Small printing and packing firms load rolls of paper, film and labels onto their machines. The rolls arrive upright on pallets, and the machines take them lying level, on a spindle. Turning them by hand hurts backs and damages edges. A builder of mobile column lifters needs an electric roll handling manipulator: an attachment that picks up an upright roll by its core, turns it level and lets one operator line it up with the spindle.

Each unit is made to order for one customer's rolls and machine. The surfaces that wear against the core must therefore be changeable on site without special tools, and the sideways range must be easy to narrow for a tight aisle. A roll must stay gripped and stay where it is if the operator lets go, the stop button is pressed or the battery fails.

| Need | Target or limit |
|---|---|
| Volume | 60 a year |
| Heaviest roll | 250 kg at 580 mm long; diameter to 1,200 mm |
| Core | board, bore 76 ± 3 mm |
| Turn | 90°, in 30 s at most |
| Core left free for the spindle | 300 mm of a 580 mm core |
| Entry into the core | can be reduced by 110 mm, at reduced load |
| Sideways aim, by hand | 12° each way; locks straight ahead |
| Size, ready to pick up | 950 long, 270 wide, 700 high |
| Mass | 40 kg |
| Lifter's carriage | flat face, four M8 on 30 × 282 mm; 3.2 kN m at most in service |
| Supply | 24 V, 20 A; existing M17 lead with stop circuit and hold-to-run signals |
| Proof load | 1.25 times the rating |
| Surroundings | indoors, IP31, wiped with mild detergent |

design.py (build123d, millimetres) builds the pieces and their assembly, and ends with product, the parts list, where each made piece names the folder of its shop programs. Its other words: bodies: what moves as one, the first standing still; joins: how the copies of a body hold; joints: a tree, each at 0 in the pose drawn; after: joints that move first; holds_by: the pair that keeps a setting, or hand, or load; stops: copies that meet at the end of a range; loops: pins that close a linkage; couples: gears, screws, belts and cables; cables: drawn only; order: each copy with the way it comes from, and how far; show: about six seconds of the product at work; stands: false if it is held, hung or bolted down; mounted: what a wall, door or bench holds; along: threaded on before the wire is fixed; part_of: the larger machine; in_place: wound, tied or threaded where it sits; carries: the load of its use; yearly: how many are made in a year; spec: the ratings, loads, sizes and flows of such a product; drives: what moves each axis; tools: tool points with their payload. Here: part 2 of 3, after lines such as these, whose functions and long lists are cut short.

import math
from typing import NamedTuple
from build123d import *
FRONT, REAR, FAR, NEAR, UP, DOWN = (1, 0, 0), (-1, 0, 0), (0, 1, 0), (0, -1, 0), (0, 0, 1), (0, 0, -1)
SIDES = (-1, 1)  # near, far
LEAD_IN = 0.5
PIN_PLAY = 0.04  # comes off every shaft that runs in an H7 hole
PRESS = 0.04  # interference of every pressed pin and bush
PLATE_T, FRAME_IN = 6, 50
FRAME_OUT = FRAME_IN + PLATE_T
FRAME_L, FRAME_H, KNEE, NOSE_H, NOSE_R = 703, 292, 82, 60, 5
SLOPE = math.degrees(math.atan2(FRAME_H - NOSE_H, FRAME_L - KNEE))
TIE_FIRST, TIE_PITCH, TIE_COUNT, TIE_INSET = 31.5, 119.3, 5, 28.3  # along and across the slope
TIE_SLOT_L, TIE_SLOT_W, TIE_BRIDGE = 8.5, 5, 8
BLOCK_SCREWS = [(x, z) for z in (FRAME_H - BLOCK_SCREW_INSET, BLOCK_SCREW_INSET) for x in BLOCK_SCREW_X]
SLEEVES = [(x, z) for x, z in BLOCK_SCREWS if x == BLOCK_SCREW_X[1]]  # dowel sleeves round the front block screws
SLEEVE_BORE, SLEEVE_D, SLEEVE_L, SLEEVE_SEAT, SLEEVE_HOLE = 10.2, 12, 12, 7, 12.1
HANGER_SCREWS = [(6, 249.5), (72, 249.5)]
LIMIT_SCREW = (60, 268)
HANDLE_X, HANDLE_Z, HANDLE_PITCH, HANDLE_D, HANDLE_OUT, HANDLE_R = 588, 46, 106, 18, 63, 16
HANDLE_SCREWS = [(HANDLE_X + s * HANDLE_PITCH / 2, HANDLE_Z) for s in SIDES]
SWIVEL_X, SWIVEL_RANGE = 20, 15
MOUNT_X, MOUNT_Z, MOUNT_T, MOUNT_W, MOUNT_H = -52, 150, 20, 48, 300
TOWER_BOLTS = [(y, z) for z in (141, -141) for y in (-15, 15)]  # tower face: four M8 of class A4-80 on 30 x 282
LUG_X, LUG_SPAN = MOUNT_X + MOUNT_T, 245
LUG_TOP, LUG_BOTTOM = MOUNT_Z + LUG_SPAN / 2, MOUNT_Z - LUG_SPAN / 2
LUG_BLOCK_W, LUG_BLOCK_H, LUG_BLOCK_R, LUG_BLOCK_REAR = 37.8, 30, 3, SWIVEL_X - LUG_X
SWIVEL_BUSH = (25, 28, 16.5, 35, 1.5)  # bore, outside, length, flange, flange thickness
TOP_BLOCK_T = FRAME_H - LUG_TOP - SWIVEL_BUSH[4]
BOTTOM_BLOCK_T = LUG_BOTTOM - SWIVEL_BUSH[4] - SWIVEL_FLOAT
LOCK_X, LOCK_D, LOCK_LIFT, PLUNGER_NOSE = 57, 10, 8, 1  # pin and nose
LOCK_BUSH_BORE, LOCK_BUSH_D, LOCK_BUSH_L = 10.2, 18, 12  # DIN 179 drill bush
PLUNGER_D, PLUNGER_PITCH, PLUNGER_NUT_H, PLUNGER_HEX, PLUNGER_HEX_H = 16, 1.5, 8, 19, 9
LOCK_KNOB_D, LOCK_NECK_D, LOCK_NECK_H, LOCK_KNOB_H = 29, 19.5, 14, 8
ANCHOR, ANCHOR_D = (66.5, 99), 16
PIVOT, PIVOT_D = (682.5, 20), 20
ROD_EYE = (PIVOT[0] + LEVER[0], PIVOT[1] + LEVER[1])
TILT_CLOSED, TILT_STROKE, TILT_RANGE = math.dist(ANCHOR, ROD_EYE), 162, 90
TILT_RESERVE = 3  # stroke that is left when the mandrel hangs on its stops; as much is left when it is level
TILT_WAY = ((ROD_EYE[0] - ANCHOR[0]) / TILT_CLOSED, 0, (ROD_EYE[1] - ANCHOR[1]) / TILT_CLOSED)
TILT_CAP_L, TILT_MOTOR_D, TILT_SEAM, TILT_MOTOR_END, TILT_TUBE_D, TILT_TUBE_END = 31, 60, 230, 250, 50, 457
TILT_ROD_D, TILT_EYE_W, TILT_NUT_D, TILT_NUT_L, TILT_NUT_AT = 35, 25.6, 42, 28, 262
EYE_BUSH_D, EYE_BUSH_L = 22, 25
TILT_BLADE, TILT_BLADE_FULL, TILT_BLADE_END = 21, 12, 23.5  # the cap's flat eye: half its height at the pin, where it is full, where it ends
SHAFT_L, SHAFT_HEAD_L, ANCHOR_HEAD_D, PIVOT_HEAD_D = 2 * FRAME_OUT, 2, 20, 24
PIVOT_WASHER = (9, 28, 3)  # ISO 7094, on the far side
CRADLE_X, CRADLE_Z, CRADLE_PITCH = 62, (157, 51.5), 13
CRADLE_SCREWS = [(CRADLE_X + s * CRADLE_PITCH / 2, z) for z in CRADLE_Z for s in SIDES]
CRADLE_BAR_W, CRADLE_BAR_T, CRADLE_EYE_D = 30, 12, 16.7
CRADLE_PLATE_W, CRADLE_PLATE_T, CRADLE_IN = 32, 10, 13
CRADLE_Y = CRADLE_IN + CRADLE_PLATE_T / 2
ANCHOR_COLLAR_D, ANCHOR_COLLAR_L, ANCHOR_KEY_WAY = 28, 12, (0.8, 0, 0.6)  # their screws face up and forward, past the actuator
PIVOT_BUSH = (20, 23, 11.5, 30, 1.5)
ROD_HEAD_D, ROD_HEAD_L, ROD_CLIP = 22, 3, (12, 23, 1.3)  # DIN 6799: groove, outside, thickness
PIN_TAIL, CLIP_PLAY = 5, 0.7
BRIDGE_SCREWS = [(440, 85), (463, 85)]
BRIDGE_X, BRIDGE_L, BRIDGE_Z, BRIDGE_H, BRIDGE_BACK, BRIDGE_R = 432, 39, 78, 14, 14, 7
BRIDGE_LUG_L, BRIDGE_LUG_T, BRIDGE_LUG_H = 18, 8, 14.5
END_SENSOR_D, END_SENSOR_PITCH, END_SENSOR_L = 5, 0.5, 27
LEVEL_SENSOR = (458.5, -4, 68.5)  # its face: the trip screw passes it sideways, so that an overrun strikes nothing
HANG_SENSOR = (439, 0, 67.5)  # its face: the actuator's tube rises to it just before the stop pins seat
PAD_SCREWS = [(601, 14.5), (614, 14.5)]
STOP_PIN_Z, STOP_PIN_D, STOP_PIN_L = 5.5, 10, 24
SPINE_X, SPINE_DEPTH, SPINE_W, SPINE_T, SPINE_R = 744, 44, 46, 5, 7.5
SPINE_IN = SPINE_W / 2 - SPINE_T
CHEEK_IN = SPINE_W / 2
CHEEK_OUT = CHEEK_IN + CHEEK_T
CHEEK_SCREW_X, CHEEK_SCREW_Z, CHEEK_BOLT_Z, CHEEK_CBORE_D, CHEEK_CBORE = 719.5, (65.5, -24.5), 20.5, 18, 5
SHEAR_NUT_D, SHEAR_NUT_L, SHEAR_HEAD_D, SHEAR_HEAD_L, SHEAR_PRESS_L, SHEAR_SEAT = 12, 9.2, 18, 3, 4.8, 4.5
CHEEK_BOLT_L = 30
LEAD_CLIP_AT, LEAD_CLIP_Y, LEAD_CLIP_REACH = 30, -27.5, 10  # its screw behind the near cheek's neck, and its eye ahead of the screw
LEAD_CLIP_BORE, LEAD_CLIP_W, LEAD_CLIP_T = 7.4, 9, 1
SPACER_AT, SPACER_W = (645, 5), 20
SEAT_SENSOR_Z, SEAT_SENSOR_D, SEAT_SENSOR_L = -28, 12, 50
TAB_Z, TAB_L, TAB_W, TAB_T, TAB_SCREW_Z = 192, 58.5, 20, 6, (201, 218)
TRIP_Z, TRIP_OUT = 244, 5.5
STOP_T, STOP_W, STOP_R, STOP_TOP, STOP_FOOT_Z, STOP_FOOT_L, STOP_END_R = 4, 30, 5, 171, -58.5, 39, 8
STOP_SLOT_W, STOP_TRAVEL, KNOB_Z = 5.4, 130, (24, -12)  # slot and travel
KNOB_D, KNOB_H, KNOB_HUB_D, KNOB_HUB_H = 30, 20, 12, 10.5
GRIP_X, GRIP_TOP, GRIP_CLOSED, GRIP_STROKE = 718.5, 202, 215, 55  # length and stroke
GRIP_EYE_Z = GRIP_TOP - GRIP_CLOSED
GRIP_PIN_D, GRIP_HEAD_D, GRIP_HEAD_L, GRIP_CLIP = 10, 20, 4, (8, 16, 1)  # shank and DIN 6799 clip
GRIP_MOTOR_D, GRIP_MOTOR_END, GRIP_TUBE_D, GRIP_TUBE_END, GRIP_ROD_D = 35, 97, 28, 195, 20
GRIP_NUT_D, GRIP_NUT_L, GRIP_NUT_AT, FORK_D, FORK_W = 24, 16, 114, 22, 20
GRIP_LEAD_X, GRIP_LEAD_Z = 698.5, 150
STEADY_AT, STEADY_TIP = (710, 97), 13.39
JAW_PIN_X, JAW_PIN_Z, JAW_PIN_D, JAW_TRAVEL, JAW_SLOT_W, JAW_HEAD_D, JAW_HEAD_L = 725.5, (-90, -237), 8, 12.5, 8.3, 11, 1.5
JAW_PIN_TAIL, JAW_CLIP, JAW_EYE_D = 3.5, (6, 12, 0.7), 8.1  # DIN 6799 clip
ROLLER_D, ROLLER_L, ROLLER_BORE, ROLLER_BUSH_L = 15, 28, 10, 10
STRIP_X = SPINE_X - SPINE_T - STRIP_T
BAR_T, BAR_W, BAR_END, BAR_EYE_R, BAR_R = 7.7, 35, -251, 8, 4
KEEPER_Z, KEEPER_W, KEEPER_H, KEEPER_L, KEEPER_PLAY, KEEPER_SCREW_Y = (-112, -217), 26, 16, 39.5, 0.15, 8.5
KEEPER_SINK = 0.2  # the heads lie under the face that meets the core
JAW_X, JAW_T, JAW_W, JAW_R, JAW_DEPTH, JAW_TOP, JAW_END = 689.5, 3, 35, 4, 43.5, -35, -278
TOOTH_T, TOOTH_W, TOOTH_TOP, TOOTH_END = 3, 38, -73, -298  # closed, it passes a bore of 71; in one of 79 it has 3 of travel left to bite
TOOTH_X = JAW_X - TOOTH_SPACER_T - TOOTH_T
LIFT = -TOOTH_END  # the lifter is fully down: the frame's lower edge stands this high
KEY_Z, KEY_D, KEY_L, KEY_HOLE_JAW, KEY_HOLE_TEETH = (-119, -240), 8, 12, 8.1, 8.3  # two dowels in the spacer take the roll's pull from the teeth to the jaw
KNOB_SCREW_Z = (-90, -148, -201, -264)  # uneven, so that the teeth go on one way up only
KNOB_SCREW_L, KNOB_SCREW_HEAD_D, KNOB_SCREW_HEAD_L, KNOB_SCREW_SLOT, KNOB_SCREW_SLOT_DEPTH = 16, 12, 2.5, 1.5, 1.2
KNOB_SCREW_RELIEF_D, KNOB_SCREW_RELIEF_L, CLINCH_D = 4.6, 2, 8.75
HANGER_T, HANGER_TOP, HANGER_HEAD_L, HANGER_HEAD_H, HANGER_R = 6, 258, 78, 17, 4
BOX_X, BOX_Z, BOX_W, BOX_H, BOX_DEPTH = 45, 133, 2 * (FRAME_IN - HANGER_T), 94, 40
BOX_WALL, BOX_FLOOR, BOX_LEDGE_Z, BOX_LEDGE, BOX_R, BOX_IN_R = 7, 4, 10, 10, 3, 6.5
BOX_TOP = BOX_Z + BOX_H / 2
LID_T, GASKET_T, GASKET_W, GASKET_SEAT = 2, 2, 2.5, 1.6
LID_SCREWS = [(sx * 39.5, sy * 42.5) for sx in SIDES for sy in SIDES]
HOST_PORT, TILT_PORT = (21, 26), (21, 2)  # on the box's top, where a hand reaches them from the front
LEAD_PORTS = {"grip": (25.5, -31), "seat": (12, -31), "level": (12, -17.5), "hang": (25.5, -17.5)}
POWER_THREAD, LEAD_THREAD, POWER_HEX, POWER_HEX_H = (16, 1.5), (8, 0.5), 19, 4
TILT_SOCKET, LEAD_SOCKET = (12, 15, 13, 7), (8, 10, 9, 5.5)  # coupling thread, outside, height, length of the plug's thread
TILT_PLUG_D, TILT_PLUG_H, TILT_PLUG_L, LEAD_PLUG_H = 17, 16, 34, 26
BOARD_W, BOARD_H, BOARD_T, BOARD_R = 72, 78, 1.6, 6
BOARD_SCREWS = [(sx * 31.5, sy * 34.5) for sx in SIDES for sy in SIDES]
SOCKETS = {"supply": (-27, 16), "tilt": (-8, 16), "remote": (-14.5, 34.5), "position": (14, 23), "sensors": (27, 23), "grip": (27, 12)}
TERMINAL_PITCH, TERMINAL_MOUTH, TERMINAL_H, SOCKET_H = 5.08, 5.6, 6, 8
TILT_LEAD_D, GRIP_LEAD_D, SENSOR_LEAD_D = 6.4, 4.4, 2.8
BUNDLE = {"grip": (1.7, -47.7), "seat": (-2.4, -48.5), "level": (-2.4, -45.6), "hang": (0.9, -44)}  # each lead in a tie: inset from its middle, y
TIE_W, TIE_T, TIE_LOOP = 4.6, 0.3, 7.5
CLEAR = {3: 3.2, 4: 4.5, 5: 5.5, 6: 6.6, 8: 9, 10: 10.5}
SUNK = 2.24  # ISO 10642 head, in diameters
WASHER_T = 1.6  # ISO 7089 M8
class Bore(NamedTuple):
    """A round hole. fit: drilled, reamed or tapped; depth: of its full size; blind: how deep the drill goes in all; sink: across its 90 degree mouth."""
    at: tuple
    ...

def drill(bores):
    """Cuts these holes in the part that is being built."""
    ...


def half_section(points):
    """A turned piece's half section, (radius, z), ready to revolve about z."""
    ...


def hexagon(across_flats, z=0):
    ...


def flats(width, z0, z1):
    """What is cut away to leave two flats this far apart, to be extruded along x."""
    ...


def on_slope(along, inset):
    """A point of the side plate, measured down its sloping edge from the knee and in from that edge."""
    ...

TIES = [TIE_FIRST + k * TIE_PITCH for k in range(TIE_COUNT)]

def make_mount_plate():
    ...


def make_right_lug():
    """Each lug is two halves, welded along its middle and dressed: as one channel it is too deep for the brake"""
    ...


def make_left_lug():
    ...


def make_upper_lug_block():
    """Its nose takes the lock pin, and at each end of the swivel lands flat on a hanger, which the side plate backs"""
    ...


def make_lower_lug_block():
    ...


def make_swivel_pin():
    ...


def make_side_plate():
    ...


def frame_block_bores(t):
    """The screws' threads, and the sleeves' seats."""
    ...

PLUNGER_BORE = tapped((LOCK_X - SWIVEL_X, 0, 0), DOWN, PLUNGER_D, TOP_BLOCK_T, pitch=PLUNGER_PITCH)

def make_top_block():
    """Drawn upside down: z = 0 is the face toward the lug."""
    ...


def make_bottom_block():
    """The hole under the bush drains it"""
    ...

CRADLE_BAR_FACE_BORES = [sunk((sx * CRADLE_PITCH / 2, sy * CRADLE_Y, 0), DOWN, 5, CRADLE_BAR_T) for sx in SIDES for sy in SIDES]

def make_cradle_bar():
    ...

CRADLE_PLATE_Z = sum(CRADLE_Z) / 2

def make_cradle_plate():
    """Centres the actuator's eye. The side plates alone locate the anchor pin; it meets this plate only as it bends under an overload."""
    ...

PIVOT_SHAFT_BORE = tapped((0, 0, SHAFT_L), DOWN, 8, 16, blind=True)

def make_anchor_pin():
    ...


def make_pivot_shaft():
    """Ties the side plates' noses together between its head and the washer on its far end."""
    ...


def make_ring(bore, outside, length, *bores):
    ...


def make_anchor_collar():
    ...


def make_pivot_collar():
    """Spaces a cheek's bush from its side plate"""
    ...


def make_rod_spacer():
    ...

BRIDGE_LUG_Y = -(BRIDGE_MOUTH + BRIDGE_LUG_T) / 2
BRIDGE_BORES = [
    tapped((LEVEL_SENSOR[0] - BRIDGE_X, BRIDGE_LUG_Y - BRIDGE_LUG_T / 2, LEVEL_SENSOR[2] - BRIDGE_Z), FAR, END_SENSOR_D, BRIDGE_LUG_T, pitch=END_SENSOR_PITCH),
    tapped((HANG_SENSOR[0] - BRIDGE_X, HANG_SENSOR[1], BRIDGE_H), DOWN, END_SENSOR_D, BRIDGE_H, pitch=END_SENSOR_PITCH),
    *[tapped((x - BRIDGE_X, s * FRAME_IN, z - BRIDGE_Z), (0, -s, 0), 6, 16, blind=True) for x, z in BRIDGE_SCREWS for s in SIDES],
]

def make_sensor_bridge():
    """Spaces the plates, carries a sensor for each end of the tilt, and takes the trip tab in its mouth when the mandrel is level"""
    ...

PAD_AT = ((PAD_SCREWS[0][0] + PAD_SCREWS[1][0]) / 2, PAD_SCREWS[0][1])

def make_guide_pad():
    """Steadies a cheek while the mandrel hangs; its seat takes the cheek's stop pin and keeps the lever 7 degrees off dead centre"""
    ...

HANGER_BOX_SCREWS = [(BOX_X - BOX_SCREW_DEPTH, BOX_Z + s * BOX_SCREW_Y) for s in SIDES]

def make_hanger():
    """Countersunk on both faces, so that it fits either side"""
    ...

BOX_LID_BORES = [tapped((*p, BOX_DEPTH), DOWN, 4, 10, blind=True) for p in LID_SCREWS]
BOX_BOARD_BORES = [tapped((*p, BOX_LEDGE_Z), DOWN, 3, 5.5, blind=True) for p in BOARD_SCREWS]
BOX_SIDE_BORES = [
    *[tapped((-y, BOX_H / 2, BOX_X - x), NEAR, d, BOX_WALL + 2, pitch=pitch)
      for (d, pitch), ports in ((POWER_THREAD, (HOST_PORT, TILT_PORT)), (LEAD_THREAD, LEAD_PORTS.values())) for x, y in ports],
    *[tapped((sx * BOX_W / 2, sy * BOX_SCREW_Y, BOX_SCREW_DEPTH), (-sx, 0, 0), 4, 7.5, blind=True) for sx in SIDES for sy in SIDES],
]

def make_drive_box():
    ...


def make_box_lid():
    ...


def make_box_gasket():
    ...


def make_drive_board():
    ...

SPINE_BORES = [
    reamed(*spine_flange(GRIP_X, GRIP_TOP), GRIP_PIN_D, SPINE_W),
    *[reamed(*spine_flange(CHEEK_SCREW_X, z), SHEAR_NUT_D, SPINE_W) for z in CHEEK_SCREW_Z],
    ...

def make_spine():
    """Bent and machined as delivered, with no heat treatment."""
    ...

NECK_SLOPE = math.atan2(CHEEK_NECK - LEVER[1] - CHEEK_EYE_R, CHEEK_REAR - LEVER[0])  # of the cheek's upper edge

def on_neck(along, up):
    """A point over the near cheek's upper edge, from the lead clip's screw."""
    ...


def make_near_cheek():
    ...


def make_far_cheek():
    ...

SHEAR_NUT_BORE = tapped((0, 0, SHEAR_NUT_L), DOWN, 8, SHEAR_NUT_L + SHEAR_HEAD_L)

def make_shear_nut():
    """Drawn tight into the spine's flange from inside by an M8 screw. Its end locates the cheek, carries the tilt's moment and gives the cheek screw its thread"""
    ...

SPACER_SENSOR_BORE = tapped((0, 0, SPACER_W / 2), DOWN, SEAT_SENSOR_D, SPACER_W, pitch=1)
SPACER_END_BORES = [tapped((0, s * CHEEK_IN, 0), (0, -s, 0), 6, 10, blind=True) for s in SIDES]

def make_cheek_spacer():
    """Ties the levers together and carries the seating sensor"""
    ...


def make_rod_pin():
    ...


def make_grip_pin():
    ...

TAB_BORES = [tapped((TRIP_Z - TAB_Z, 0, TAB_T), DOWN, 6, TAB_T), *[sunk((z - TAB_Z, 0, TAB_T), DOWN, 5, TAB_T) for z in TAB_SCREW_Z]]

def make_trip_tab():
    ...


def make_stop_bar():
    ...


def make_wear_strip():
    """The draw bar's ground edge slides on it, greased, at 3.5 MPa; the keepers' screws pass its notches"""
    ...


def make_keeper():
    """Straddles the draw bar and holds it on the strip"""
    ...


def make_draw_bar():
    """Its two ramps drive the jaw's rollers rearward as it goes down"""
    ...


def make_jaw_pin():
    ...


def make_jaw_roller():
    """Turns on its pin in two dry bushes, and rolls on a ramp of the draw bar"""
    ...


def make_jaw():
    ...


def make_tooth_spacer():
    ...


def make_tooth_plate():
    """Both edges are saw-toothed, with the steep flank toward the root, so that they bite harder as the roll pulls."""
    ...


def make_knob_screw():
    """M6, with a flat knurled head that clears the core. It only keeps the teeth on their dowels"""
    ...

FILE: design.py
# ======== Bought units

def make_tilt_cap():
    r, rim = TILT_ROD_D / 2, TILT_MOTOR_D / 2 - 0.5
    with BuildPart() as cap:
        revolve(half_section([(0, -r), (r / 2, -r), (TILT_BLADE, -r / 3), (TILT_BLADE, 0), (rim, TILT_BLADE_FULL), (rim, TILT_CAP_L), (0, TILT_CAP_L)]), Axis.Z)
        extrude(flats(TILT_EYE_W, -r, TILT_BLADE_END), rim, both=True, mode=Mode.SUBTRACT)
        drill([Bore((0, -r, 0), FAR, EYE_BUSH_D, 2 * r)])
    return cap.part


def make_tilt_case():
    """Motor, planetary gear and screw lie in the thick end; the nut runs in the tube."""
    motor, tube, bore, nut = TILT_MOTOR_D / 2, TILT_TUBE_D / 2, TILT_ROD_D / 2 + 0.05, TILT_NUT_D / 2 + 0.05
    floor = TILT_NUT_AT - TILT_RESERVE
    nut_end = floor + TILT_NUT_L + TILT_STROKE
    with BuildPart() as case:
        revolve(half_section([
            (0, TILT_CAP_L), (motor - 1, TILT_CAP_L), (motor, TILT_CAP_L + 1),
            (motor, TILT_SEAM - 0.8), (motor - 0.8, TILT_SEAM), (motor, TILT_SEAM + 0.8),
            (motor, TILT_MOTOR_END - 2), (motor - 2, TILT_MOTOR_END), (tube, TILT_MOTOR_END),
            (tube, TILT_TUBE_END - 2), (tube - 2, TILT_TUBE_END), (bore, TILT_TUBE_END),
            (bore, nut_end), (nut, nut_end), (nut, floor), (0, floor)]), Axis.Z)
    return case.part


def make_tilt_rod():
    r, nut, end = TILT_ROD_D / 2, TILT_NUT_D / 2, TILT_CLOSED + 16
    with BuildPart() as rod:
        revolve(half_section([(0, TILT_NUT_AT), (nut, TILT_NUT_AT), (nut, TILT_NUT_AT + TILT_NUT_L), (r, TILT_NUT_AT + TILT_NUT_L), (r, end - 3), (r - 3, end), (0, end)]), Axis.Z)
        extrude(flats(TILT_EYE_W, TILT_CLOSED - 22, end), r, both=True, mode=Mode.SUBTRACT)
        drill([Bore((0, -r, TILT_CLOSED), FAR, EYE_BUSH_D, 2 * r)])
    return rod.part


def make_grip_case():
    motor, tube, bore, nut, eye = GRIP_MOTOR_D / 2, GRIP_TUBE_D / 2, GRIP_ROD_D / 2 + 0.05, GRIP_NUT_D / 2 + 0.05, 11
    nut_end = GRIP_NUT_AT + GRIP_NUT_L + GRIP_STROKE
    with BuildPart() as case:
        revolve(half_section([
            (0, -eye), (eye - 2, -eye), (eye, 2 - eye), (eye, eye), (motor - 2, eye), (motor, eye + 2), (motor, GRIP_MOTOR_END - 2), (tube, GRIP_MOTOR_END),
            (tube, GRIP_TUBE_END), (bore, GRIP_TUBE_END), (bore, nut_end), (nut, nut_end), (nut, GRIP_NUT_AT), (0, GRIP_NUT_AT)]), Axis.Z)
        with BuildSketch(Plane.XY.offset(GRIP_TOP - GRIP_LEAD_Z)):  # spout of the lead
            with Locations((GRIP_LEAD_X - GRIP_X + 2, 0)):
                SlotCenterToCenter(4, GRIP_LEAD_D + 1)
        extrude(amount=-12)
        drill([Bore((0, -eye, 0), FAR, GRIP_PIN_D, 2 * eye)])
    return case.part


def make_grip_rod():
    r, nut, fork, root, end = GRIP_ROD_D / 2, GRIP_NUT_D / 2, FORK_D / 2, GRIP_CLOSED - 16, GRIP_CLOSED + 9
    with BuildPart() as rod:
        revolve(half_section([(0, GRIP_NUT_AT), (nut, GRIP_NUT_AT), (nut, GRIP_NUT_AT + GRIP_NUT_L), (r, GRIP_NUT_AT + GRIP_NUT_L), (r, root), (fork, root), (fork, end), (0, end)]), Axis.Z)
        extrude(flats(FORK_W, root, end), fork, both=True, mode=Mode.SUBTRACT)
        with BuildSketch(Plane.XY.offset(GRIP_CLOSED - BAR_EYE_R - 0.5)):
            Rectangle(FORK_D, BAR_T)
        extrude(amount=FORK_D, mode=Mode.SUBTRACT)
        drill([Bore((0, -fork, GRIP_CLOSED), FAR, 6, FORK_D), Bore((0, fork, GRIP_CLOSED), NEAR, 6.2, fork)])
    return rod.part


def make_flanged_bush(bore, outside, length, flange, t):
    with BuildPart() as bush:
        revolve(half_section([(bore / 2, t - length), (outside / 2 - 0.4, t - length), ((outside + PRESS) / 2, t - length + 1), ((outside + PRESS) / 2, 0), (flange / 2, 0), (flange / 2, t), (bore / 2 + 0.5, t), (bore / 2, t - 0.5)]), Axis.Z)
    return bush.part


def make_plunger_body():
    hex_top, nose, bore, room = PLUNGER_NUT_H + PLUNGER_HEX_H, -TOP_BLOCK_T - PLUNGER_NOSE, LOCK_D / 2 + 0.03, 6.5
    with BuildPart() as body:
        with BuildSketch(Plane.XY.offset(nose)):
            Circle(PLUNGER_D / 2)
        extrude(amount=PLUNGER_NUT_H + 1 - nose)
        extrude(hexagon(PLUNGER_HEX, PLUNGER_NUT_H + 1), PLUNGER_HEX_H - 1)
        revolve(half_section([(0, nose), (bore, nose), (bore, -6), (room, -6), (room, LOCK_LIFT - 3), (bore, LOCK_LIFT - 3), (bore, hex_top), (0, hex_top)]), Axis.Z, mode=Mode.SUBTRACT)
    return body.part


def make_plunger_pin():
    r, tip, neck = LOCK_D / 2, -TOP_BLOCK_T - LOCK_LIFT, PLUNGER_NUT_H + PLUNGER_HEX_H
    head, top = neck + LOCK_NECK_H, neck + LOCK_NECK_H + LOCK_KNOB_H
    with BuildPart() as pin:
        revolve(half_section([
            (0, tip), (r - 1, tip), (r, tip + 1), (r, -6), (6.3, -6), (6.3, -3), (r, -3), (r, neck), (LOCK_NECK_D / 2 - 0.7, neck), (LOCK_NECK_D / 2, head - 1),
            (LOCK_KNOB_D / 2, head + 1), (LOCK_KNOB_D / 2, top - 1), (0, top)]), Axis.Z)
        fillet(pin.edges().filter_by(GeomType.CIRCLE).filter_by(lambda e: e.radius > LOCK_KNOB_D / 2 - 0.1), 1.8)
    return pin.part


def make_handle():
    half, rise = HANDLE_PITCH / 2, HANDLE_OUT - HANDLE_D / 2
    with BuildPart() as handle:
        with BuildLine(Plane.XZ) as bow:
            FilletPolyline((-half, 0), (-half, rise), (half, rise), (half, 0), radius=HANDLE_R)
        with BuildSketch():
            with Locations((-half, 0)):
                Circle(HANDLE_D / 2)
        sweep(path=bow.line)
        drill([Bore((s * half, 0, 0), UP, 8, 17) for s in SIDES])
    return handle.part


def make_star_knob():
    r, hub = KNOB_D / 2, KNOB_HUB_D / 2
    with BuildPart() as knob:
        revolve(half_section([*shank(5, 10), (2.5, 0), (hub, 0), (hub, KNOB_HUB_H - 2), (hub + 2, KNOB_HUB_H), (r, KNOB_HUB_H + 1), (r, KNOB_H - 2), (r / 2, KNOB_H), (0, KNOB_H)]), Axis.Z)
        fillet(knob.edges().filter_by(GeomType.CIRCLE).filter_by(lambda e: e.radius > r - 0.1), 2)
        with BuildSketch():
            with PolarLocations(r + 2.5, 6, start_angle=30):
                Circle(5)
        extrude(amount=KNOB_H, mode=Mode.SUBTRACT)
    return knob.part


def make_sensor(d, length):
    """Threaded barrel; its face lies on z = 0."""
    with BuildPart() as sensor:
        with BuildSketch():
            Circle(d / 2)
        extrude(amount=length)
        chamfer(sensor.edges().filter_by(GeomType.CIRCLE), 0.3)
    return sensor.part


def make_host_plug():
    """The lifter's lead is screwed on over its barrel, and crosses the swivel in a loose loop."""
    r, barrel, floor, top = POWER_THREAD[0] / 2, 8.5, 7, 18
    with BuildPart() as plug:
        revolve(half_section([(0, -BOX_WALL), (r, -BOX_WALL), (r, 0), (barrel, 0), (barrel, top), (barrel - 1.5, top), (barrel - 1.5, floor), (0, floor)]), Axis.Z)
        extrude(hexagon(POWER_HEX), POWER_HEX_H)
        with BuildSketch(Plane.XY.offset(floor)):  # two power pins, six signal pins and the key
            with GridLocations(0, 4, 1, 2):
                Circle(1)
            with PolarLocations(5, 6):
                Circle(0.5)
            with Locations((0, barrel - 1.5)):
                Rectangle(2, 2)
        extrude(amount=8)
    return plug.part


def make_socket(mounting, coupling, outside, height, engaged, across_flats=0):
    with BuildPart() as socket:
        revolve(half_section([(0, -BOX_WALL), (mounting / 2, -BOX_WALL), (mounting / 2, 0), (outside / 2, 0), (outside / 2, height), (0, height)]), Axis.Z)
        if across_flats:
            extrude(hexagon(across_flats), POWER_HEX_H)
        drill([Bore((0, 0, height), DOWN, coupling, engaged + 2)])
    return socket.part


def make_lead_plug():
    coupling, outside, _, engaged = LEAD_SOCKET
    with BuildPart() as plug:
        revolve(half_section([*shank(coupling, engaged), (coupling / 2, 0), (outside / 2, 0), (outside / 2, 0.7 * LEAD_PLUG_H), (3, LEAD_PLUG_H), (0, LEAD_PLUG_H)]), Axis.Z)
    return plug.part


def make_tilt_plug():
    (coupling, _, _, engaged), r = TILT_SOCKET, TILT_PLUG_D / 2
    with BuildPart() as plug:
        revolve(half_section([*shank(coupling, engaged), (coupling / 2, 0), (r, 0), (r, TILT_PLUG_H + r - 1), (r - 1, TILT_PLUG_H + r), (0, TILT_PLUG_H + r)]), Axis.Z)
        with BuildSketch(Plane.YZ):
            with Locations((0, TILT_PLUG_H)):
                Circle(r - 2)
        extrude(amount=TILT_PLUG_L)
    return plug.part


def make_lead_clip():
    """P-clip; its screw stands at the origin."""
    r = LEAD_CLIP_BORE / 2 + LEAD_CLIP_T
    with BuildPart() as clip:
        with BuildSketch(Plane.XZ):
            with Locations((-LEAD_CLIP_W / 2, 0)):
                Rectangle(LEAD_CLIP_W / 2 + LEAD_CLIP_REACH, LEAD_CLIP_T, align=(Align.MIN, Align.MIN))
            with Locations((LEAD_CLIP_REACH, r)):
                Circle(r)
                Circle(LEAD_CLIP_BORE / 2, mode=Mode.SUBTRACT)
        extrude(amount=LEAD_CLIP_W / 2, both=True)
        drill([Bore((0, 0, 0), UP, CLEAR[4], LEAD_CLIP_T)])
    return clip.part


def make_cable_tie():
    """Stainless band through a pair of slots, round the leads."""
    with BuildPart() as tie:
        with BuildSketch():
            with Locations((0, (TIE_LOOP - PLATE_T) / 2)):
                RectangleRounded(TIE_BRIDGE + 2 * TIE_T, PLATE_T + TIE_LOOP + 2 * TIE_T, TIE_T)
                Rectangle(TIE_BRIDGE, PLATE_T + TIE_LOOP, mode=Mode.SUBTRACT)
            with Locations((0, TIE_LOOP + TIE_T)):
                Rectangle(6, 2, align=(Align.CENTER, Align.MIN))
        extrude(amount=(TIE_W - 1.6) / 2, both=True)
    return tie.part


# ======== Screws, nuts and pins

def shank(d, length):
    tip = min(0.12 * d, 0.6)
    return [(0, -length), (d / 2 - tip, -length), (d / 2, tip - length)]


def make_button_screw(d, length):
    across, high, key = {4: (7.6, 2.2, 2.5), 6: (10.5, 3.3, 4), 8: (14, 4.4, 5), 10: (17.5, 5.5, 6)}[d]
    with BuildPart() as screw:
        with BuildSketch(Plane.XZ):
            with BuildLine():
                Polyline((0.2 * across, high), (0, high), *shank(d, length), (d / 2, 0), (across / 2, 0), (across / 2, 0.15 * high))
                ThreePointArc((across / 2, 0.15 * high), (0.38 * across, 0.7 * high), (0.2 * across, high))
            make_face()
        revolve(axis=Axis.Z)
        extrude(hexagon(key, high), -0.6 * high, mode=Mode.SUBTRACT)
    return screw.part


def make_cap_screw(d, length):
    across, key = {3: (5.5, 2.5), 6: (10, 5), 8: (13, 6)}[d]
    with BuildPart() as screw:
        revolve(half_section([*shank(d, length), (d / 2, 0), (across / 2, 0), (across / 2, 0.9 * d), (across / 2 - 0.1 * d, d), (0, d)]), Axis.Z)
        extrude(hexagon(key, d), -0.55 * d, mode=Mode.SUBTRACT)
    return screw.part


def make_sunk_screw(d, length):
    with BuildPart() as screw:
        revolve(half_section([*shank(d, length), (d / 2, (1 - SUNK) * d / 2), (SUNK * d / 2, 0), (0, 0)]), Axis.Z)
        extrude(hexagon({4: 2.5, 5: 3, 6: 4}[d]), -0.44 * d, mode=Mode.SUBTRACT)
    return screw.part


def make_set_screw(d, length):
    with BuildPart() as screw:
        revolve(half_section([*shank(d, length), (d / 2, 0), (0, 0)]), Axis.Z)
        extrude(hexagon(d / 2), -0.39 * min(length, 16), mode=Mode.SUBTRACT)
    return screw.part


def nut_chamfers(across_flats, height):
    r, c = across_flats / 2, 0.06 * across_flats
    return half_section([(0, 0), (r, 0), (1.17 * r, c), (1.17 * r, height - c), (r, height), (0, height)])


def make_hex_bolt(d, length, across_flats, height):
    with BuildPart() as bolt:
        extrude(hexagon(across_flats), height)
        revolve(nut_chamfers(across_flats, height), Axis.Z, mode=Mode.INTERSECT)
        revolve(half_section([*shank(d, length), (d / 2, 0), (0, 0)]), Axis.Z)
    return bolt.part


def make_nut(d, across_flats, height, crown=0):
    with BuildPart() as nut:
        extrude(hexagon(across_flats), height)
        revolve(nut_chamfers(across_flats, height), Axis.Z, mode=Mode.INTERSECT)
        if crown:
            revolve(half_section([(0, height), (0.75 * d, height), (0.74 * d, height + crown - 1), (0.64 * d, height + crown), (0, height + crown)]), Axis.Z)
        drill([Bore((0, 0, 0), UP, d, height + crown)])
    return nut.part


def make_washer(bore, outside, t):
    with BuildPart() as washer:
        with BuildSketch():
            Circle(outside / 2)
            Circle(bore / 2, mode=Mode.SUBTRACT)
        extrude(amount=t)
    return washer.part


def make_e_clip(groove, outside, t):
    with BuildPart() as clip:
        with BuildSketch():
            Circle(outside / 2)
            Circle(groove / 2, mode=Mode.SUBTRACT)
            Rectangle(outside, 0.85 * groove, align=(Align.MIN, Align.CENTER), mode=Mode.SUBTRACT)
        extrude(amount=t)
    return clip.part


def make_clinch_nut():
    with BuildPart() as nut:
        revolve(half_section([(3, -0.9), (CLINCH_D / 2, -0.9), (CLINCH_D / 2, 0), (5.5, 0), (5.5, 4), (3, 4)]), Axis.Z)
    return nut.part


def make_dowel(d, length):
    with BuildPart() as dowel:
        with BuildSketch():
            Circle(d / 2)
        extrude(amount=length)
        chamfer(dowel.edges().filter_by(GeomType.CIRCLE), 0.1 * d)
    return dowel.part


# ======== Assembly

def spot(x, y, z):
    return [x, y, z + LIFT]


def at(x, y, z, way=UP, x_way=None):
    """Puts a piece's origin at this place of the frame, with its z along way and its x along x_way."""
    return Plane(origin=spot(x, y, z), z_dir=way, x_dir=x_way).location


def outward(side):
    return (0, side, 0)


def through_plate(points, side):
    return [at(x, side * FRAME_OUT, z, outward(side), FRONT) for x, z in points]


def in_box(x, y, z):
    """A place of the drive box as a place of the frame."""
    return BOX_X - z, -x, BOX_Z + y


SLOPE_WAY = (math.cos(math.radians(SLOPE)), 0, -math.sin(math.radians(SLOPE)))
ACROSS_SLOPE = (SLOPE_WAY[2], 0, -SLOPE_WAY[0])

if __name__ == "__main__":
    left_lug, right_lug, swivel_pin, side_plate, hanger = make_left_lug(), make_right_lug(), make_swivel_pin(), make_side_plate(), make_hanger()
    cradle_bar, cradle_plate, guide_pad, keeper = make_cradle_bar(), make_cradle_plate(), make_guide_pad(), make_keeper()
    anchor_collar, pivot_collar, rod_spacer, knob_screw = make_anchor_collar(), make_pivot_collar(), make_rod_spacer(), make_knob_screw()
    swivel_bush, pivot_bush, eye_bush = make_flanged_bush(*SWIVEL_BUSH), make_flanged_bush(*PIVOT_BUSH), make_ring(ANCHOR_D, EYE_BUSH_D, EYE_BUSH_L)
    handle, star_knob, cable_tie, clinch_nut, sleeve = make_handle(), make_star_knob(), make_cable_tie(), make_clinch_nut(), make_washer(SLEEVE_BORE, SLEEVE_D, SLEEVE_L)
    jaw_pin, jaw_clip, jaw_roller, roller_bush = make_jaw_pin(), make_e_clip(*JAW_CLIP), make_jaw_roller(), make_washer(JAW_PIN_D, ROLLER_BORE + PRESS, ROLLER_BUSH_L)
    lead_socket, lead_plug, end_sensor, end_sensor_nut = make_socket(LEAD_THREAD[0], *LEAD_SOCKET), make_lead_plug(), make_sensor(END_SENSOR_D, END_SENSOR_L), make_nut(END_SENSOR_D, 8, 2.5)
    tower_bolt, m8_washer, pin_screw, pin_washer = make_hex_bolt(8, 30, 13, 5.3), make_washer(8.4, 16, WASHER_T), make_cap_screw(8, 16), make_washer(8.4, 24, 2)
    block_screw, handle_screw, m4x10 = make_button_screw(10, 25), make_button_screw(8, 20), make_button_screw(4, 10)
    m6x12, m6x16, m6x20 = (make_button_screw(6, length) for length in (12, 16, 20))
    box_screw, keeper_screw, tab_screw, cradle_screw, spacer_screw = (make_sunk_screw(*size) for size in ((4, 12), (4, 20), (5, 12), (5, 20), (6, 20)))
    collar_grub, cheek_bolt, steady_screw = make_set_screw(6, 6), make_set_screw(10, CHEEK_BOLT_L), make_set_screw(10, 16)
    shear_nut, stop_pin, tooth_dowel = make_shear_nut(), make_dowel(STOP_PIN_D, STOP_PIN_L), make_dowel(KEY_D, KEY_L)
    board_screw, cheek_screw, cheek_nut, steady_nut = make_cap_screw(3, 6), make_cap_screw(8, 16), make_nut(10, 16, 8.4, 3), make_nut(10, 16, 5)

    lug_roots = [at(LUG_X, 0, LUG_TOP, DOWN, FRONT), at(LUG_X, 0, LUG_BOTTOM, UP, FRONT)]
    lug_faces = [at(SWIVEL_X, 0, LUG_TOP, UP, FRONT), at(SWIVEL_X, 0, LUG_BOTTOM, DOWN, FRONT)]
    block_faces = [at(SWIVEL_X, 0, FRAME_H - TOP_BLOCK_T, DOWN, FRONT), at(SWIVEL_X, 0, BOTTOM_BLOCK_T, UP, FRONT)]
    under_lug = Pos(0, 0, -LUG_BLOCK_H) * Rot(180, 0, 0)
    box = at(BOX_X, 0, BOX_Z, REAR, NEAR)
    bar_faces = [at(CRADLE_X, 0, CRADLE_Z[0] + CRADLE_BAR_T / 2, UP, FRONT), at(CRADLE_X, 0, CRADLE_Z[1] - CRADLE_BAR_T / 2, DOWN, FRONT)]
    tilt_axis = at(ANCHOR[0], 0, ANCHOR[1], TILT_WAY, (TILT_WAY[2], 0, -TILT_WAY[0]))
    grip_axis = at(GRIP_X, 0, GRIP_TOP, DOWN, FRONT)
    anchor_collars = [at(ANCHOR[0], s * (CRADLE_IN + CRADLE_PLATE_T), ANCHOR[1], outward(s), ANCHOR_KEY_WAY) for s in SIDES]
    ports = {name: at(*p, BOX_TOP, UP, FRONT) for name, p in LEAD_PORTS.items()}
    plugged = Pos(0, 0, LEAD_SOCKET[2])
    lead_clip = at(PIVOT[0] + on_neck(0, 0)[0], LEAD_CLIP_Y, PIVOT[1] + on_neck(0, 0)[1], UP, FRONT) * Rot(0, -math.degrees(NECK_SLOPE), 0)
    grub = lambda outside, length: Pos(outside / 2 - PIN_PLAY / 2, 0, length / 2) * Rot(0, 90, 0)

    assembly = Compound(children=[
        at(MOUNT_X, 0, MOUNT_Z, FRONT, FAR) * make_mount_plate(),  # Mount plate-1
        *[root * left_lug for root in lug_roots],  # Left lug
        *[root * right_lug for root in lug_roots],  # Right lug
        lug_faces[0] * make_upper_lug_block(),  # Upper lug block-1
        lug_faces[1] * make_lower_lug_block(),  # Lower lug block-1
        at(LOCK_X, 0, LUG_TOP - LOCK_BUSH_L) * make_ring(LOCK_BUSH_BORE, LOCK_BUSH_D, LOCK_BUSH_L),  # Lock bush-1
        *[face * swivel_pin for face in lug_faces],  # Swivel pin
        *[face * under_lug * pin_washer for face in lug_faces],  # Pin washer
        *[face * under_lug * Pos(0, 0, 2) * pin_screw for face in lug_faces],  # Pin screw
        *[at(LUG_X, y, MOUNT_Z + z, FRONT) * m8_washer for y, z in TOWER_BOLTS],  # Tower washer
        *[at(LUG_X + WASHER_T, y, MOUNT_Z + z, FRONT) * tower_bolt for y, z in TOWER_BOLTS],  # Tower bolt

        block_faces[0] * make_top_block(),  # Top block-1
        block_faces[1] * make_bottom_block(),  # Bottom block-1
        *[face * swivel_bush for face in block_faces],  # Swivel bush
        *[at(x, s * (FRAME_IN - SLEEVE_SEAT), z, outward(s)) * sleeve for x, z in SLEEVES for s in SIDES],  # Dowel sleeve
        *[at(0, y, 0, NEAR, FRONT) * side_plate for y in (-FRAME_IN, FRAME_OUT)],  # Side plate
        *[p * block_screw for s in SIDES for p in through_plate(BLOCK_SCREWS, s)],  # Block screw
        *[p * m6x12 for s in SIDES for p in through_plate([LIMIT_SCREW], s)],  # Limit screw
        at(LOCK_X, 0, FRAME_H) * make_plunger_body(),  # Plunger body-1
        at(LOCK_X, 0, FRAME_H) * make_plunger_pin(),  # Plunger pin-1
        at(LOCK_X, 0, FRAME_H) * make_nut(PLUNGER_D, 24, PLUNGER_NUT_H),  # Plunger nut-1
        *[at(HANDLE_X, s * FRAME_OUT, HANDLE_Z, outward(s), FRONT) * handle for s in SIDES],  # Handle
        *[at(x, s * FRAME_IN, z, outward(-s)) * handle_screw for s in SIDES for x, z in HANDLE_SCREWS],  # Handle screw
        *[at(PAD_AT[0], s * FRAME_IN, PAD_AT[1], outward(-s), (s, 0, 0)) * guide_pad for s in SIDES],  # Guide pad
        *[p * m6x16 for s in SIDES for p in through_plate(PAD_SCREWS, s)],  # Pad screw
        *[face * cradle_bar for face in bar_faces],  # Cradle bar
        *[at(CRADLE_X, s * CRADLE_Y - CRADLE_PLATE_T / 2, CRADLE_PLATE_Z, NEAR, FRONT) * cradle_plate for s in SIDES],  # Cradle plate
        *[face * Pos(b.at) * cradle_screw for face in bar_faces for b in CRADLE_BAR_FACE_BORES],  # Cradle screw
        *[p * m6x20 for s in SIDES for p in through_plate(CRADLE_SCREWS + BRIDGE_SCREWS, s)],  # Frame screw
        at(ANCHOR[0], -SHAFT_L / 2, ANCHOR[1], FAR) * make_anchor_pin(),  # Anchor pin-1
        at(ANCHOR[0], SHAFT_L / 2 + CLIP_PLAY, ANCHOR[1], FAR, UP) * make_e_clip(*ROD_CLIP),  # Anchor clip-1
        *[p * anchor_collar for p in anchor_collars],  # Anchor collar
        at(PIVOT[0], -SHAFT_L / 2, PIVOT[1], FAR) * make_pivot_shaft(),  # Pivot shaft-1
        at(PIVOT[0], SHAFT_L / 2, PIVOT[1], FAR) * make_washer(*PIVOT_WASHER),  # Pivot washer-1
        at(PIVOT[0], SHAFT_L / 2 + PIVOT_WASHER[2], PIVOT[1], FAR) * make_button_screw(8, 16),  # Pivot screw-1
        *[at(PIVOT[0], s * FRAME_IN, PIVOT[1], outward(-s)) * pivot_collar for s in SIDES],  # Pivot collar
        *[p * grub(ANCHOR_COLLAR_D, ANCHOR_COLLAR_L) * collar_grub for p in anchor_collars],  # Collar screw
        at(BRIDGE_X, 0, BRIDGE_Z, UP, FRONT) * make_sensor_bridge(),  # Sensor bridge-1
        at(*LEVEL_SENSOR, NEAR) * end_sensor,  # Level sensor-1
        at(LEVEL_SENSOR[0], BRIDGE_LUG_Y - BRIDGE_LUG_T / 2, LEVEL_SENSOR[2], NEAR, FRONT) * end_sensor_nut,  # Level sensor nut-1
        at(*HANG_SENSOR) * end_sensor,  # Hang sensor-1
        at(*HANG_SENSOR[:2], BRIDGE_Z, DOWN, FAR) * end_sensor_nut,  # Hang sensor nut-1
        *[at(x, -FRAME_IN, z, SLOPE_WAY, tuple(-v for v in ACROSS_SLOPE)) * Rot(0, 0, 180) * cable_tie for x, z in (on_slope(a, TIE_INSET) for a in TIES)],  # Cable tie

        *[at(0, y, 0, NEAR, FRONT) * hanger for y in (HANGER_T - FRAME_IN, FRAME_IN)],  # Hanger
        *[p * m6x12 for s in SIDES for p in through_plate(HANGER_SCREWS, s)],  # Hanger screw
        box * make_drive_box(),  # Drive box-1
        *[at(x, s * FRAME_IN, z, outward(s)) * box_screw for s in SIDES for x, z in HANGER_BOX_SCREWS],  # Box screw
        box * Pos(0, 0, BOX_LEDGE_Z) * make_drive_board(),  # Drive board-1

        *[box * Pos(*p, BOX_LEDGE_Z + BOARD_T) * board_screw for p in BOARD_SCREWS],  # Board screw
        box * Pos(0, 0, BOX_DEPTH - GASKET_SEAT) * make_box_gasket(),  # Box gasket-1
        box * Pos(0, 0, BOX_DEPTH) * make_box_lid(),  # Box lid-1
        *[box * Pos(*p, BOX_DEPTH + LID_T) * m4x10 for p in LID_SCREWS],  # Lid screw
        at(*HOST_PORT, BOX_TOP, UP, FRONT) * make_host_plug(),  # Host plug-1
        at(*TILT_PORT, BOX_TOP, UP, FRONT) * make_socket(POWER_THREAD[0], *TILT_SOCKET, POWER_HEX),  # Tilt socket-1
        at(*TILT_PORT, BOX_TOP + TILT_SOCKET[2], UP, FRONT) * make_tilt_plug(),  # Tilt plug-1
        ports["grip"] * lead_socket,  # Grip socket-1
        ports["grip"] * plugged * lead_plug,  # Grip plug-1
        ports["seat"] * lead_socket,  # Seat socket-1
        ports["seat"] * plugged * lead_plug,  # Seat plug-1
        ports["level"] * lead_socket,  # Level socket-1
        ports["level"] * plugged * lead_plug,  # Level plug-1
        ports["hang"] * lead_socket,  # Hang socket-1
        ports["hang"] * plugged * lead_plug,  # Hang plug-1

        tilt_axis * make_tilt_cap(),  # Tilt actuator cap-1
        tilt_axis * make_tilt_case(),  # Tilt actuator case-1
        tilt_axis * make_tilt_rod(),  # Tilt actuator rod-1
        *[at(x, -EYE_BUSH_L / 2, z, FAR) * eye_bush for x, z in (ANCHOR, ROD_EYE)],  # Eye bush

        at(SPINE_X, 0, 0, REAR, UP) * make_spine(),  # Spine-1
        at(PIVOT[0], -CHEEK_IN, PIVOT[1], NEAR, FRONT) * make_near_cheek(),  # Near cheek-1
        at(PIVOT[0], CHEEK_IN, PIVOT[1], FAR, FRONT) * make_far_cheek(),  # Far cheek-1
        *[at(PIVOT[0], s * CHEEK_OUT, PIVOT[1], outward(s)) * pivot_bush for s in SIDES],  # Pivot bush
        *[at(PAD_AT[0], s * CHEEK_IN, STOP_PIN_Z, outward(s)) * stop_pin for s in SIDES],  # Stop pin
        *[at(CHEEK_SCREW_X, s * SPINE_IN, z, outward(s), FRONT) * shear_nut for s in SIDES for z in CHEEK_SCREW_Z],  # Shear nut
        *[at(CHEEK_SCREW_X, s * (CHEEK_OUT - CHEEK_CBORE), z, outward(s)) * m8_washer for s in SIDES for z in CHEEK_SCREW_Z],  # Cheek washer
        *[at(CHEEK_SCREW_X, s * (CHEEK_OUT - CHEEK_CBORE + WASHER_T), z, outward(s)) * cheek_screw for s in SIDES for z in CHEEK_SCREW_Z],  # Cheek screw
        *[at(CHEEK_SCREW_X, s * (SPINE_IN + CHEEK_BOLT_L), CHEEK_BOLT_Z, outward(s)) * cheek_bolt for s in SIDES],  # Cheek bolt
        *[at(CHEEK_SCREW_X, s * CHEEK_OUT, CHEEK_BOLT_Z, outward(s), UP) * cheek_nut for s in SIDES],  # Cheek nut
        lead_clip * make_lead_clip(),  # Lead clip-1
        lead_clip * Pos(0, 0, LEAD_CLIP_T) * m4x10,  # Lead clip screw-1
        at(SPACER_AT[0], 0, SPACER_AT[1], UP, FRONT) * make_cheek_spacer(),  # Cheek spacer-1
        *[at(SPACER_AT[0], s * CHEEK_OUT, SPACER_AT[1], outward(s)) * spacer_screw for s in SIDES],  # Spacer screw
        at(SPACER_AT[0], 0, SEAT_SENSOR_Z) * make_sensor(SEAT_SENSOR_D, SEAT_SENSOR_L),  # Seat sensor-1
        at(SPACER_AT[0], 0, SPACER_AT[1] - SPACER_W / 2, DOWN) * make_nut(SEAT_SENSOR_D, 18, 6),  # Seat sensor nut-1
        at(ROD_EYE[0], -CHEEK_OUT, ROD_EYE[1], FAR) * make_rod_pin(),  # Rod pin-1
        *[at(ROD_EYE[0], s * CHEEK_IN, ROD_EYE[1], outward(-s)) * rod_spacer for s in SIDES],  # Rod spacer
        at(ROD_EYE[0], CHEEK_OUT + CLIP_PLAY, ROD_EYE[1], FAR, UP) * make_e_clip(*ROD_CLIP),  # Rod clip-1
        at(SPINE_X, 0, TAB_Z, FRONT, UP) * make_trip_tab(),  # Trip tab-1
        *[at(SPINE_X + TAB_T, 0, z, FRONT) * tab_screw for z in TAB_SCREW_Z],  # Tab screw
        at(SPINE_X + TAB_T + TRIP_OUT, 0, TRIP_Z, FRONT) * make_cap_screw(6, 25),  # Trip screw-1
        at(SPINE_X + TAB_T, 0, TRIP_Z, FRONT, FAR) * make_nut(6, 10, 3),  # Trip nut-1
        at(SPINE_X, 0, STOP_FOOT_Z, FRONT, UP) * make_stop_bar(),  # Stop bar-1
        *[at(SPINE_X + STOP_T, 0, z, FRONT, UP) * star_knob for z in KNOB_Z],  # Star knob

        grip_axis * make_grip_case(),  # Grip actuator case-1
        grip_axis * make_grip_rod(),  # Grip actuator rod-1
        at(GRIP_X, -CHEEK_IN, GRIP_TOP, FAR) * make_grip_pin(),  # Grip pin-1
        at(GRIP_X, CHEEK_IN + CLIP_PLAY, GRIP_TOP, FAR, DOWN) * make_e_clip(*GRIP_CLIP),  # Grip clip-1
        *[at(STEADY_AT[0], s * (STEADY_TIP + 16), STEADY_AT[1], outward(s)) * steady_screw for s in SIDES],  # Steady screw
        *[at(STEADY_AT[0], s * CHEEK_IN, STEADY_AT[1], outward(s), UP) * steady_nut for s in SIDES],  # Steady nut
        at(STRIP_X, 0, 0, FRONT, UP) * make_wear_strip(),  # Wear strip-1
        *[at(STRIP_X, 0, z, FRONT, UP) * keeper for z in KEEPER_Z],  # Keeper
        *[at(SPINE_X - KEEPER_SINK, s * KEEPER_SCREW_Y, z, FRONT) * keeper_screw for z in KEEPER_Z for s in SIDES],  # Keeper screw
        at(GRIP_X, BAR_T / 2, GRIP_EYE_Z, NEAR, FRONT) * make_draw_bar(),  # Draw bar-1
        at(GRIP_X, -FORK_W / 2, GRIP_EYE_Z, NEAR) * m6x20,  # Fork screw-1
        at(JAW_X, 0, 0, FRONT, UP) * make_jaw(),  # Jaw-1
        *[at(JAW_PIN_X, -SPINE_W / 2, z, FAR) * jaw_pin for z in JAW_PIN_Z],  # Jaw pin
        *[at(JAW_PIN_X, SPINE_W / 2 + CLIP_PLAY, z, FAR, DOWN) * jaw_clip for z in JAW_PIN_Z],  # Jaw clip
        *[at(JAW_PIN_X, -ROLLER_L / 2, z, FAR) * jaw_roller for z in JAW_PIN_Z],  # Jaw roller
        *[at(JAW_PIN_X, s * (ROLLER_L / 2 - LEAD_IN), z, outward(-s)) * roller_bush for z in JAW_PIN_Z for s in SIDES],  # Roller bush
        *[at(JAW_X + JAW_T, 0, z, FRONT) * clinch_nut for z in KNOB_SCREW_Z],  # Clinch nut
        at(TOOTH_X + TOOTH_T, 0, 0, FRONT, UP) * make_tooth_spacer(),  # Tooth spacer-1
        *[at(TOOTH_X, 0, z, FRONT) * tooth_dowel for z in KEY_Z],  # Tooth dowel
        at(TOOTH_X, 0, 0, FRONT, UP) * make_tooth_plate(),  # Tooth plate-1
        *[at(TOOTH_X, 0, z, FRONT) * knob_screw for z in KNOB_SCREW_Z],  # Knob screw
    ])


# ======== Product

def copies(name, first, last=None):
    """Name-1 to Name-first, or Name-first to Name-last."""
    return [f"{name}-{k}" for k in (range(first, last + 1) if last else range(1, first + 1))]


def one(*names):
    return [f"{name}-1" for name in names]


def lug(k):
    return [f"Left lug-{k}", f"Right lug-{k}"]


def made(name, material="stainless steel 304", finish="dark grey stainless steel", **more):
    return {name: {"folder": name.lower().replace(" ", "_"), "material": material, "finish": finish, **more}}


def bought(name, what, finish="stainless steel", **more):
    return {name: {"bought": what, "finish": finish, **more}}


def thread(male, d, pitch, start, end):
    return {"male": male, "d": d, "pitch": pitch, "from": list(start), "to": list(end)}


def taps(*bores):
    return [thread(False, b.d, b.pitch, b.at, Vector(b.at) + Vector(b.along) * b.depth) for b in bores if b.fit == "tapped"]


def put(names, way, travel=60):
    return {"put": [names] if isinstance(names, str) else names, "from": list(way), "travel": travel}


def group(name, *steps):
    return {"group": name, "steps": list(steps)}


def via(body, x, y, z, way=None):
    return [body, spot(x, y, z), *([list(way)] if way else [])]


def cable(d, *through):
    return {"d": d, "finish": "black rubber", "through": list(through)}


def core(d, port, name, pole=0):
    """A panel socket's cores inside the box, to a screw terminal's pole or to a plug on the board."""
    (x, y), dx, face = SOCKETS[name], pole * TERMINAL_PITCH / 2, BOX_LEDGE_Z + BOARD_T
    start = via("frame", port[0], port[1] - dx, BOX_TOP - BOX_WALL, DOWN)
    if pole:
        return cable(d, start, via("frame", *in_box(x + dx, y + TERMINAL_MOUTH, face + TERMINAL_H), DOWN))
    end = via("frame", *in_box(x, y, face + SOCKET_H), FRONT)
    rise = face + SOCKET_H + 4 * d
    return cable(d, start, via("frame", *in_box(x, y + 4 * d, rise), DOWN), end) if BOX_X - port[0] < rise - d else cable(d, start, end)


def from_box(name, ties):
    """A lead's way from its plug, under the lug block, and through the first ties."""
    (x, y), (inset, tie_y) = LEAD_PORTS[name], BUNDLE[name]
    top, run = BOX_TOP + LEAD_SOCKET[2] + LEAD_PLUG_H, 15 - inset
    return [via("frame", x, y, top, UP), via("frame", x + run, y - 2, top + run, (1, -0.4, 0)), via("frame", 58, tie_y + 10, top + run, (1, -0.2, 0)),
            via("frame", 77 + inset, tie_y + 6.5, 243 - inset / 2, (1, -0.3, 2)),
            *[via("frame", x, tie_y, z, SLOPE_WAY) for x, z in (on_slope(along, TIE_INSET + inset) for along in TIES[:ties])]]


def across_tilt(lift):
    """A lead's free bow of 160 between side plate and cheek, and its way across the cheek in the clip.
    The clip stays 120 to 135 from the last tie through the whole tilt, which only twists the lead."""
    x, z = (p + q for p, q in zip(PIVOT, on_neck(LEAD_CLIP_REACH, LEAD_CLIP_T + LEAD_CLIP_BORE / 2 + lift)))
    return [via("frame", 605, -41, 40 + lift, (1, 0, -0.3)), *[via("mandrel", x, LEAD_CLIP_Y + s * LEAD_CLIP_W / 2, z, FAR) for s in SIDES]]


def side_panel(name, side):
    k = SIDES.index(side) + 1
    return group(name, {"put": [f"Side plate-{k}"]}, put(f"Handle-{k}", outward(side)), put(copies("Handle screw", 2 * k - 1, 2 * k), outward(-side)))


def bearing(name, block, k, way):
    return group(name, {"put": [block]}, put(f"Swivel bush-{k}", way), put(f"Dowel sleeve-{2 * k - 1}", NEAR), put(f"Dowel sleeve-{2 * k}", FAR))


def cheek_fasteners(side):
    """The shear nuts go in through the spine's open back, and out through its flange; the stud is screwed in from outside."""
    k = SIDES.index(side) + 1
    return [{"put": copies("Shear nut", 2 * k - 1, 2 * k), "path": [[0, -side * (SHEAR_NUT_L + 1), 0], [-60, 0, 0]]}, put(f"Cheek bolt-{k}", outward(side))]


def roller(k):
    return group(f"roller {k}", {"put": [f"Jaw roller-{k}"]}, put(f"Roller bush-{2 * k - 1}", NEAR), put(f"Roller bush-{2 * k}", FAR))


def plug_in(*names):
    return {"put": one(*names), "path": [[0, 0, 8], [80, 0, 0]]}


def lead_connector(name, poles):
    coupling, _, height, engaged = LEAD_SOCKET
    return {
        **bought(f"{name} socket", f"panel socket M8, {poles} poles, IP67, with cores", material="stainless steel 303", grams=5,
                 threads=[thread(True, *LEAD_THREAD, (0, 0, 0), (0, 0, -BOX_WALL)), thread(False, coupling, 1, (0, 0, height), (0, 0, height - engaged - 2))]),
        **bought(f"{name} plug", f"moulded plug M8, {poles} poles, IP67", "black plastic", material="PA6", grams=4, threads=[thread(True, coupling, 1, (0, 0, 0), (0, 0, -engaged))])}


def end_sensor_set(name):
    barrel = thread(True, END_SENSOR_D, END_SENSOR_PITCH, (0, 0, 0), (0, 0, END_SENSOR_L))
    return {**bought(f"{name} sensor", "inductive sensor M5x0.5, 24 V PNP, range 2.5, with lead", material="stainless steel 303", grams=6, threads=[barrel]),
            **bought(f"{name} sensor nut", "ISO4035 M5x0.5")}


def cheek_set(name, cheek, k):
    return group(name, {"put": [cheek]}, put([f"Pivot bush-{k}", f"Stop pin-{k}"], outward(SIDES[k - 1])))


TILT_ACTUATOR = "in-line linear actuator 24 V 276 W, 8100 N, holds 18 kN, stroke 162, planetary 81:1, self-locking screw, position potentiometer, end switches, bushed eyes 16, IP66"
GRIP_ACTUATOR = "in-line linear actuator 24 V 60 W, 2200 N, stroke 55, planetary gear, self-locking screw, end switches, IP66"
PLUNGER = "index plunger M16x1.5, hardened pin 10, with return spring"
TILT_LEAD = (ANCHOR[0] - 3 * TILT_WAY[0] - TILT_BLADE * TILT_WAY[2], 0, ANCHOR[1] - 3 * TILT_WAY[2] + TILT_BLADE * TILT_WAY[0])
ROLL_KG, ROLL_L = 250, 580  # with the stop bar up. The rating is a moment: 210 kg with the bar 65 out, 185 kg with it 130 out

product = {
    "name": "Electric roll manipulator",
    "yearly": 60,
    "part_of": "mobile column lifter",
    "stands": False,
    "mounted": ["Mount plate-1", *copies("Tower bolt", 4)],
    "pieces": {
        **made("Mount plate"), **made("Left lug"), **made("Right lug"), **made("Upper lug block"), **made("Lower lug block"), **made("Swivel pin", "stainless steel 420"),
        **made("Top block", threads=taps(PLUNGER_BORE, *frame_block_bores(TOP_BLOCK_T))), **made("Bottom block"), **made("Side plate"), **made("Cradle bar"), **made("Cradle plate"),
        **made("Anchor pin", "stainless steel 420"), **made("Anchor collar"), **made("Pivot shaft", "stainless steel 420", threads=taps(PIVOT_SHAFT_BORE)), **made("Pivot collar"),
        **made("Sensor bridge", threads=taps(*BRIDGE_BORES)), **made("Guide pad", "phosphor bronze", "bronze"), **made("Hanger"),
        **made("Drive box", "aluminium 6061-T6", "anodised aluminium", threads=taps(*BOX_SIDE_BORES, *BOX_LID_BORES, *BOX_BOARD_BORES)),
        **made("Box lid"), **made("Box gasket", "rubber EPDM", "black rubber"), **made("Drive board", "FR4", "green plastic"),
        **made("Spine", "stainless steel 420", threads=taps(*SPINE_BORES)), **made("Shear nut", "stainless steel 303", threads=taps(SHEAR_NUT_BORE)),
        **made("Near cheek"), **made("Far cheek"), **made("Cheek spacer", threads=taps(SPACER_SENSOR_BORE, *SPACER_END_BORES)),
        **made("Rod pin", "stainless steel 420"), **made("Rod spacer", "acetal (POM)", "black plastic"), **made("Grip pin", "stainless steel 420"),
        **made("Trip tab", threads=taps(*TAB_BORES)), **made("Stop bar"), **made("Wear strip", "phosphor bronze", "bronze"), **made("Keeper", "acetal (POM)", "black plastic"),
        **made("Draw bar", "stainless steel 420"), **made("Jaw"), **made("Tooth spacer"), **made("Tooth plate", "stainless steel 420"),
        **made("Jaw pin", "stainless steel 420", "stainless steel"), **made("Jaw roller", "stainless steel 420"),
        **made("Knob screw", "stainless steel 303", threads=[thread(True, 6, 1, (0, 0, KNOB_SCREW_RELIEF_L), (0, 0, KNOB_SCREW_L))]),

        **bought("Tilt actuator cap", TILT_ACTUATOR, "#9aa6b2 paint", material="aluminium A380", grams=250),
        **bought("Tilt actuator case", TILT_ACTUATOR, "#1c1c1c paint", material="mild steel S235", grams=4000),
        **bought("Tilt actuator rod", TILT_ACTUATOR, material="stainless steel 304", grams=1050),
        **bought("Grip actuator case", GRIP_ACTUATOR, "#1c1c1c paint", material="mild steel S235", grams=750),
        **bought("Grip actuator rod", GRIP_ACTUATOR, material="stainless steel 304", grams=200, threads=[thread(False, 6, 1, (0, -BAR_T / 2, GRIP_CLOSED), (0, -FORK_W / 2, GRIP_CLOSED))]),
        **bought("Plunger body", PLUNGER, material="stainless steel 303", grams=38, threads=[thread(True, PLUNGER_D, PLUNGER_PITCH, (0, 0, PLUNGER_NUT_H + 1), (0, 0, -TOP_BLOCK_T - PLUNGER_NOSE))]),
        **bought("Plunger pin", PLUNGER, "#303030 plastic", material="stainless steel 420", grams=40),
        **bought("Lock bush", "hardened drill bush DIN 179 10.2 x 18 x 12", material="stainless steel 420", grams=16),
        **bought("Swivel bush", "flanged dry bush 25 x 28 x 16.5, PTFE-lined bronze", "bronze", material="phosphor bronze", grams=22),
        **bought("Pivot bush", "flanged dry bush 20 x 23 x 11.5, PTFE-lined bronze", "bronze", material="phosphor bronze", grams=13),
        **bought("Eye bush", TILT_ACTUATOR, "bronze", material="phosphor bronze", grams=40),
        **bought("Roller bush", "wrapped dry bush 8 x 10 x 10, PTFE-lined bronze", "bronze", material="phosphor bronze", grams=2.3),
        **bought("Dowel sleeve", "hollow dowel 12 x 10.2 x 12, stainless", material="stainless steel 420", grams=3),
        **bought("Handle", "bow handle 18 x 106, M8, stainless", "chrome", material="stainless steel 304", grams=385,
                 threads=[thread(False, 8, 1.25, (s * HANDLE_PITCH / 2, 0, 0), (s * HANDLE_PITCH / 2, 0, 17)) for s in SIDES]),
        **bought("Star knob", "star knob 30 with stainless stud M5x10", "#303030 plastic", material="PA6-GF30", grams=13, threads=[thread(True, 5, 0.8, (0, 0, 0), (0, 0, -10))]),
        **end_sensor_set("Level"), **end_sensor_set("Hang"),
        **bought("Seat sensor", "diffuse light sensor M12x1, 24 V PNP, range to 300, adjustable, with lead", material="stainless steel 303", grams=25, threads=[thread(True, SEAT_SENSOR_D, 1, (0, 0, 0), (0, 0, SEAT_SENSOR_L))]),
        **bought("Host plug", "keyed panel plug M17 with screw coupling, 2 x 20 A and 6 signal pins, IP67, with cores", material="stainless steel 303", grams=28,
                 threads=[thread(True, *POWER_THREAD, (0, 0, 0), (0, 0, -BOX_WALL))]),
        **bought("Tilt socket", "panel socket M12, L-coded, 5 poles, 16 A, IP67, with cores", material="stainless steel 303", grams=22,
                 threads=[thread(True, *POWER_THREAD, (0, 0, 0), (0, 0, -BOX_WALL)), thread(False, TILT_SOCKET[0], 1, (0, 0, TILT_SOCKET[2]), (0, 0, POWER_HEX_H))]),
        **bought("Tilt plug", "angled plug M12, L-coded, 5 poles, 16 A, IP67", "black plastic", material="PA6", grams=18, threads=[thread(True, TILT_SOCKET[0], 1, (0, 0, 0), (0, 0, -TILT_SOCKET[3]))]),
        **lead_connector("Level", 3), **lead_connector("Grip", 4), **lead_connector("Seat", 5), **lead_connector("Hang", 6),  # no plug fits another's socket
        **bought("Lead clip", "P-clip 7.4 x 9, stainless, rubber-lined", material="stainless steel 304", grams=2.5),
        **bought("Pivot washer", "large washer ISO 7094 9 x 28 x 3", material="stainless steel 304", grams=13),
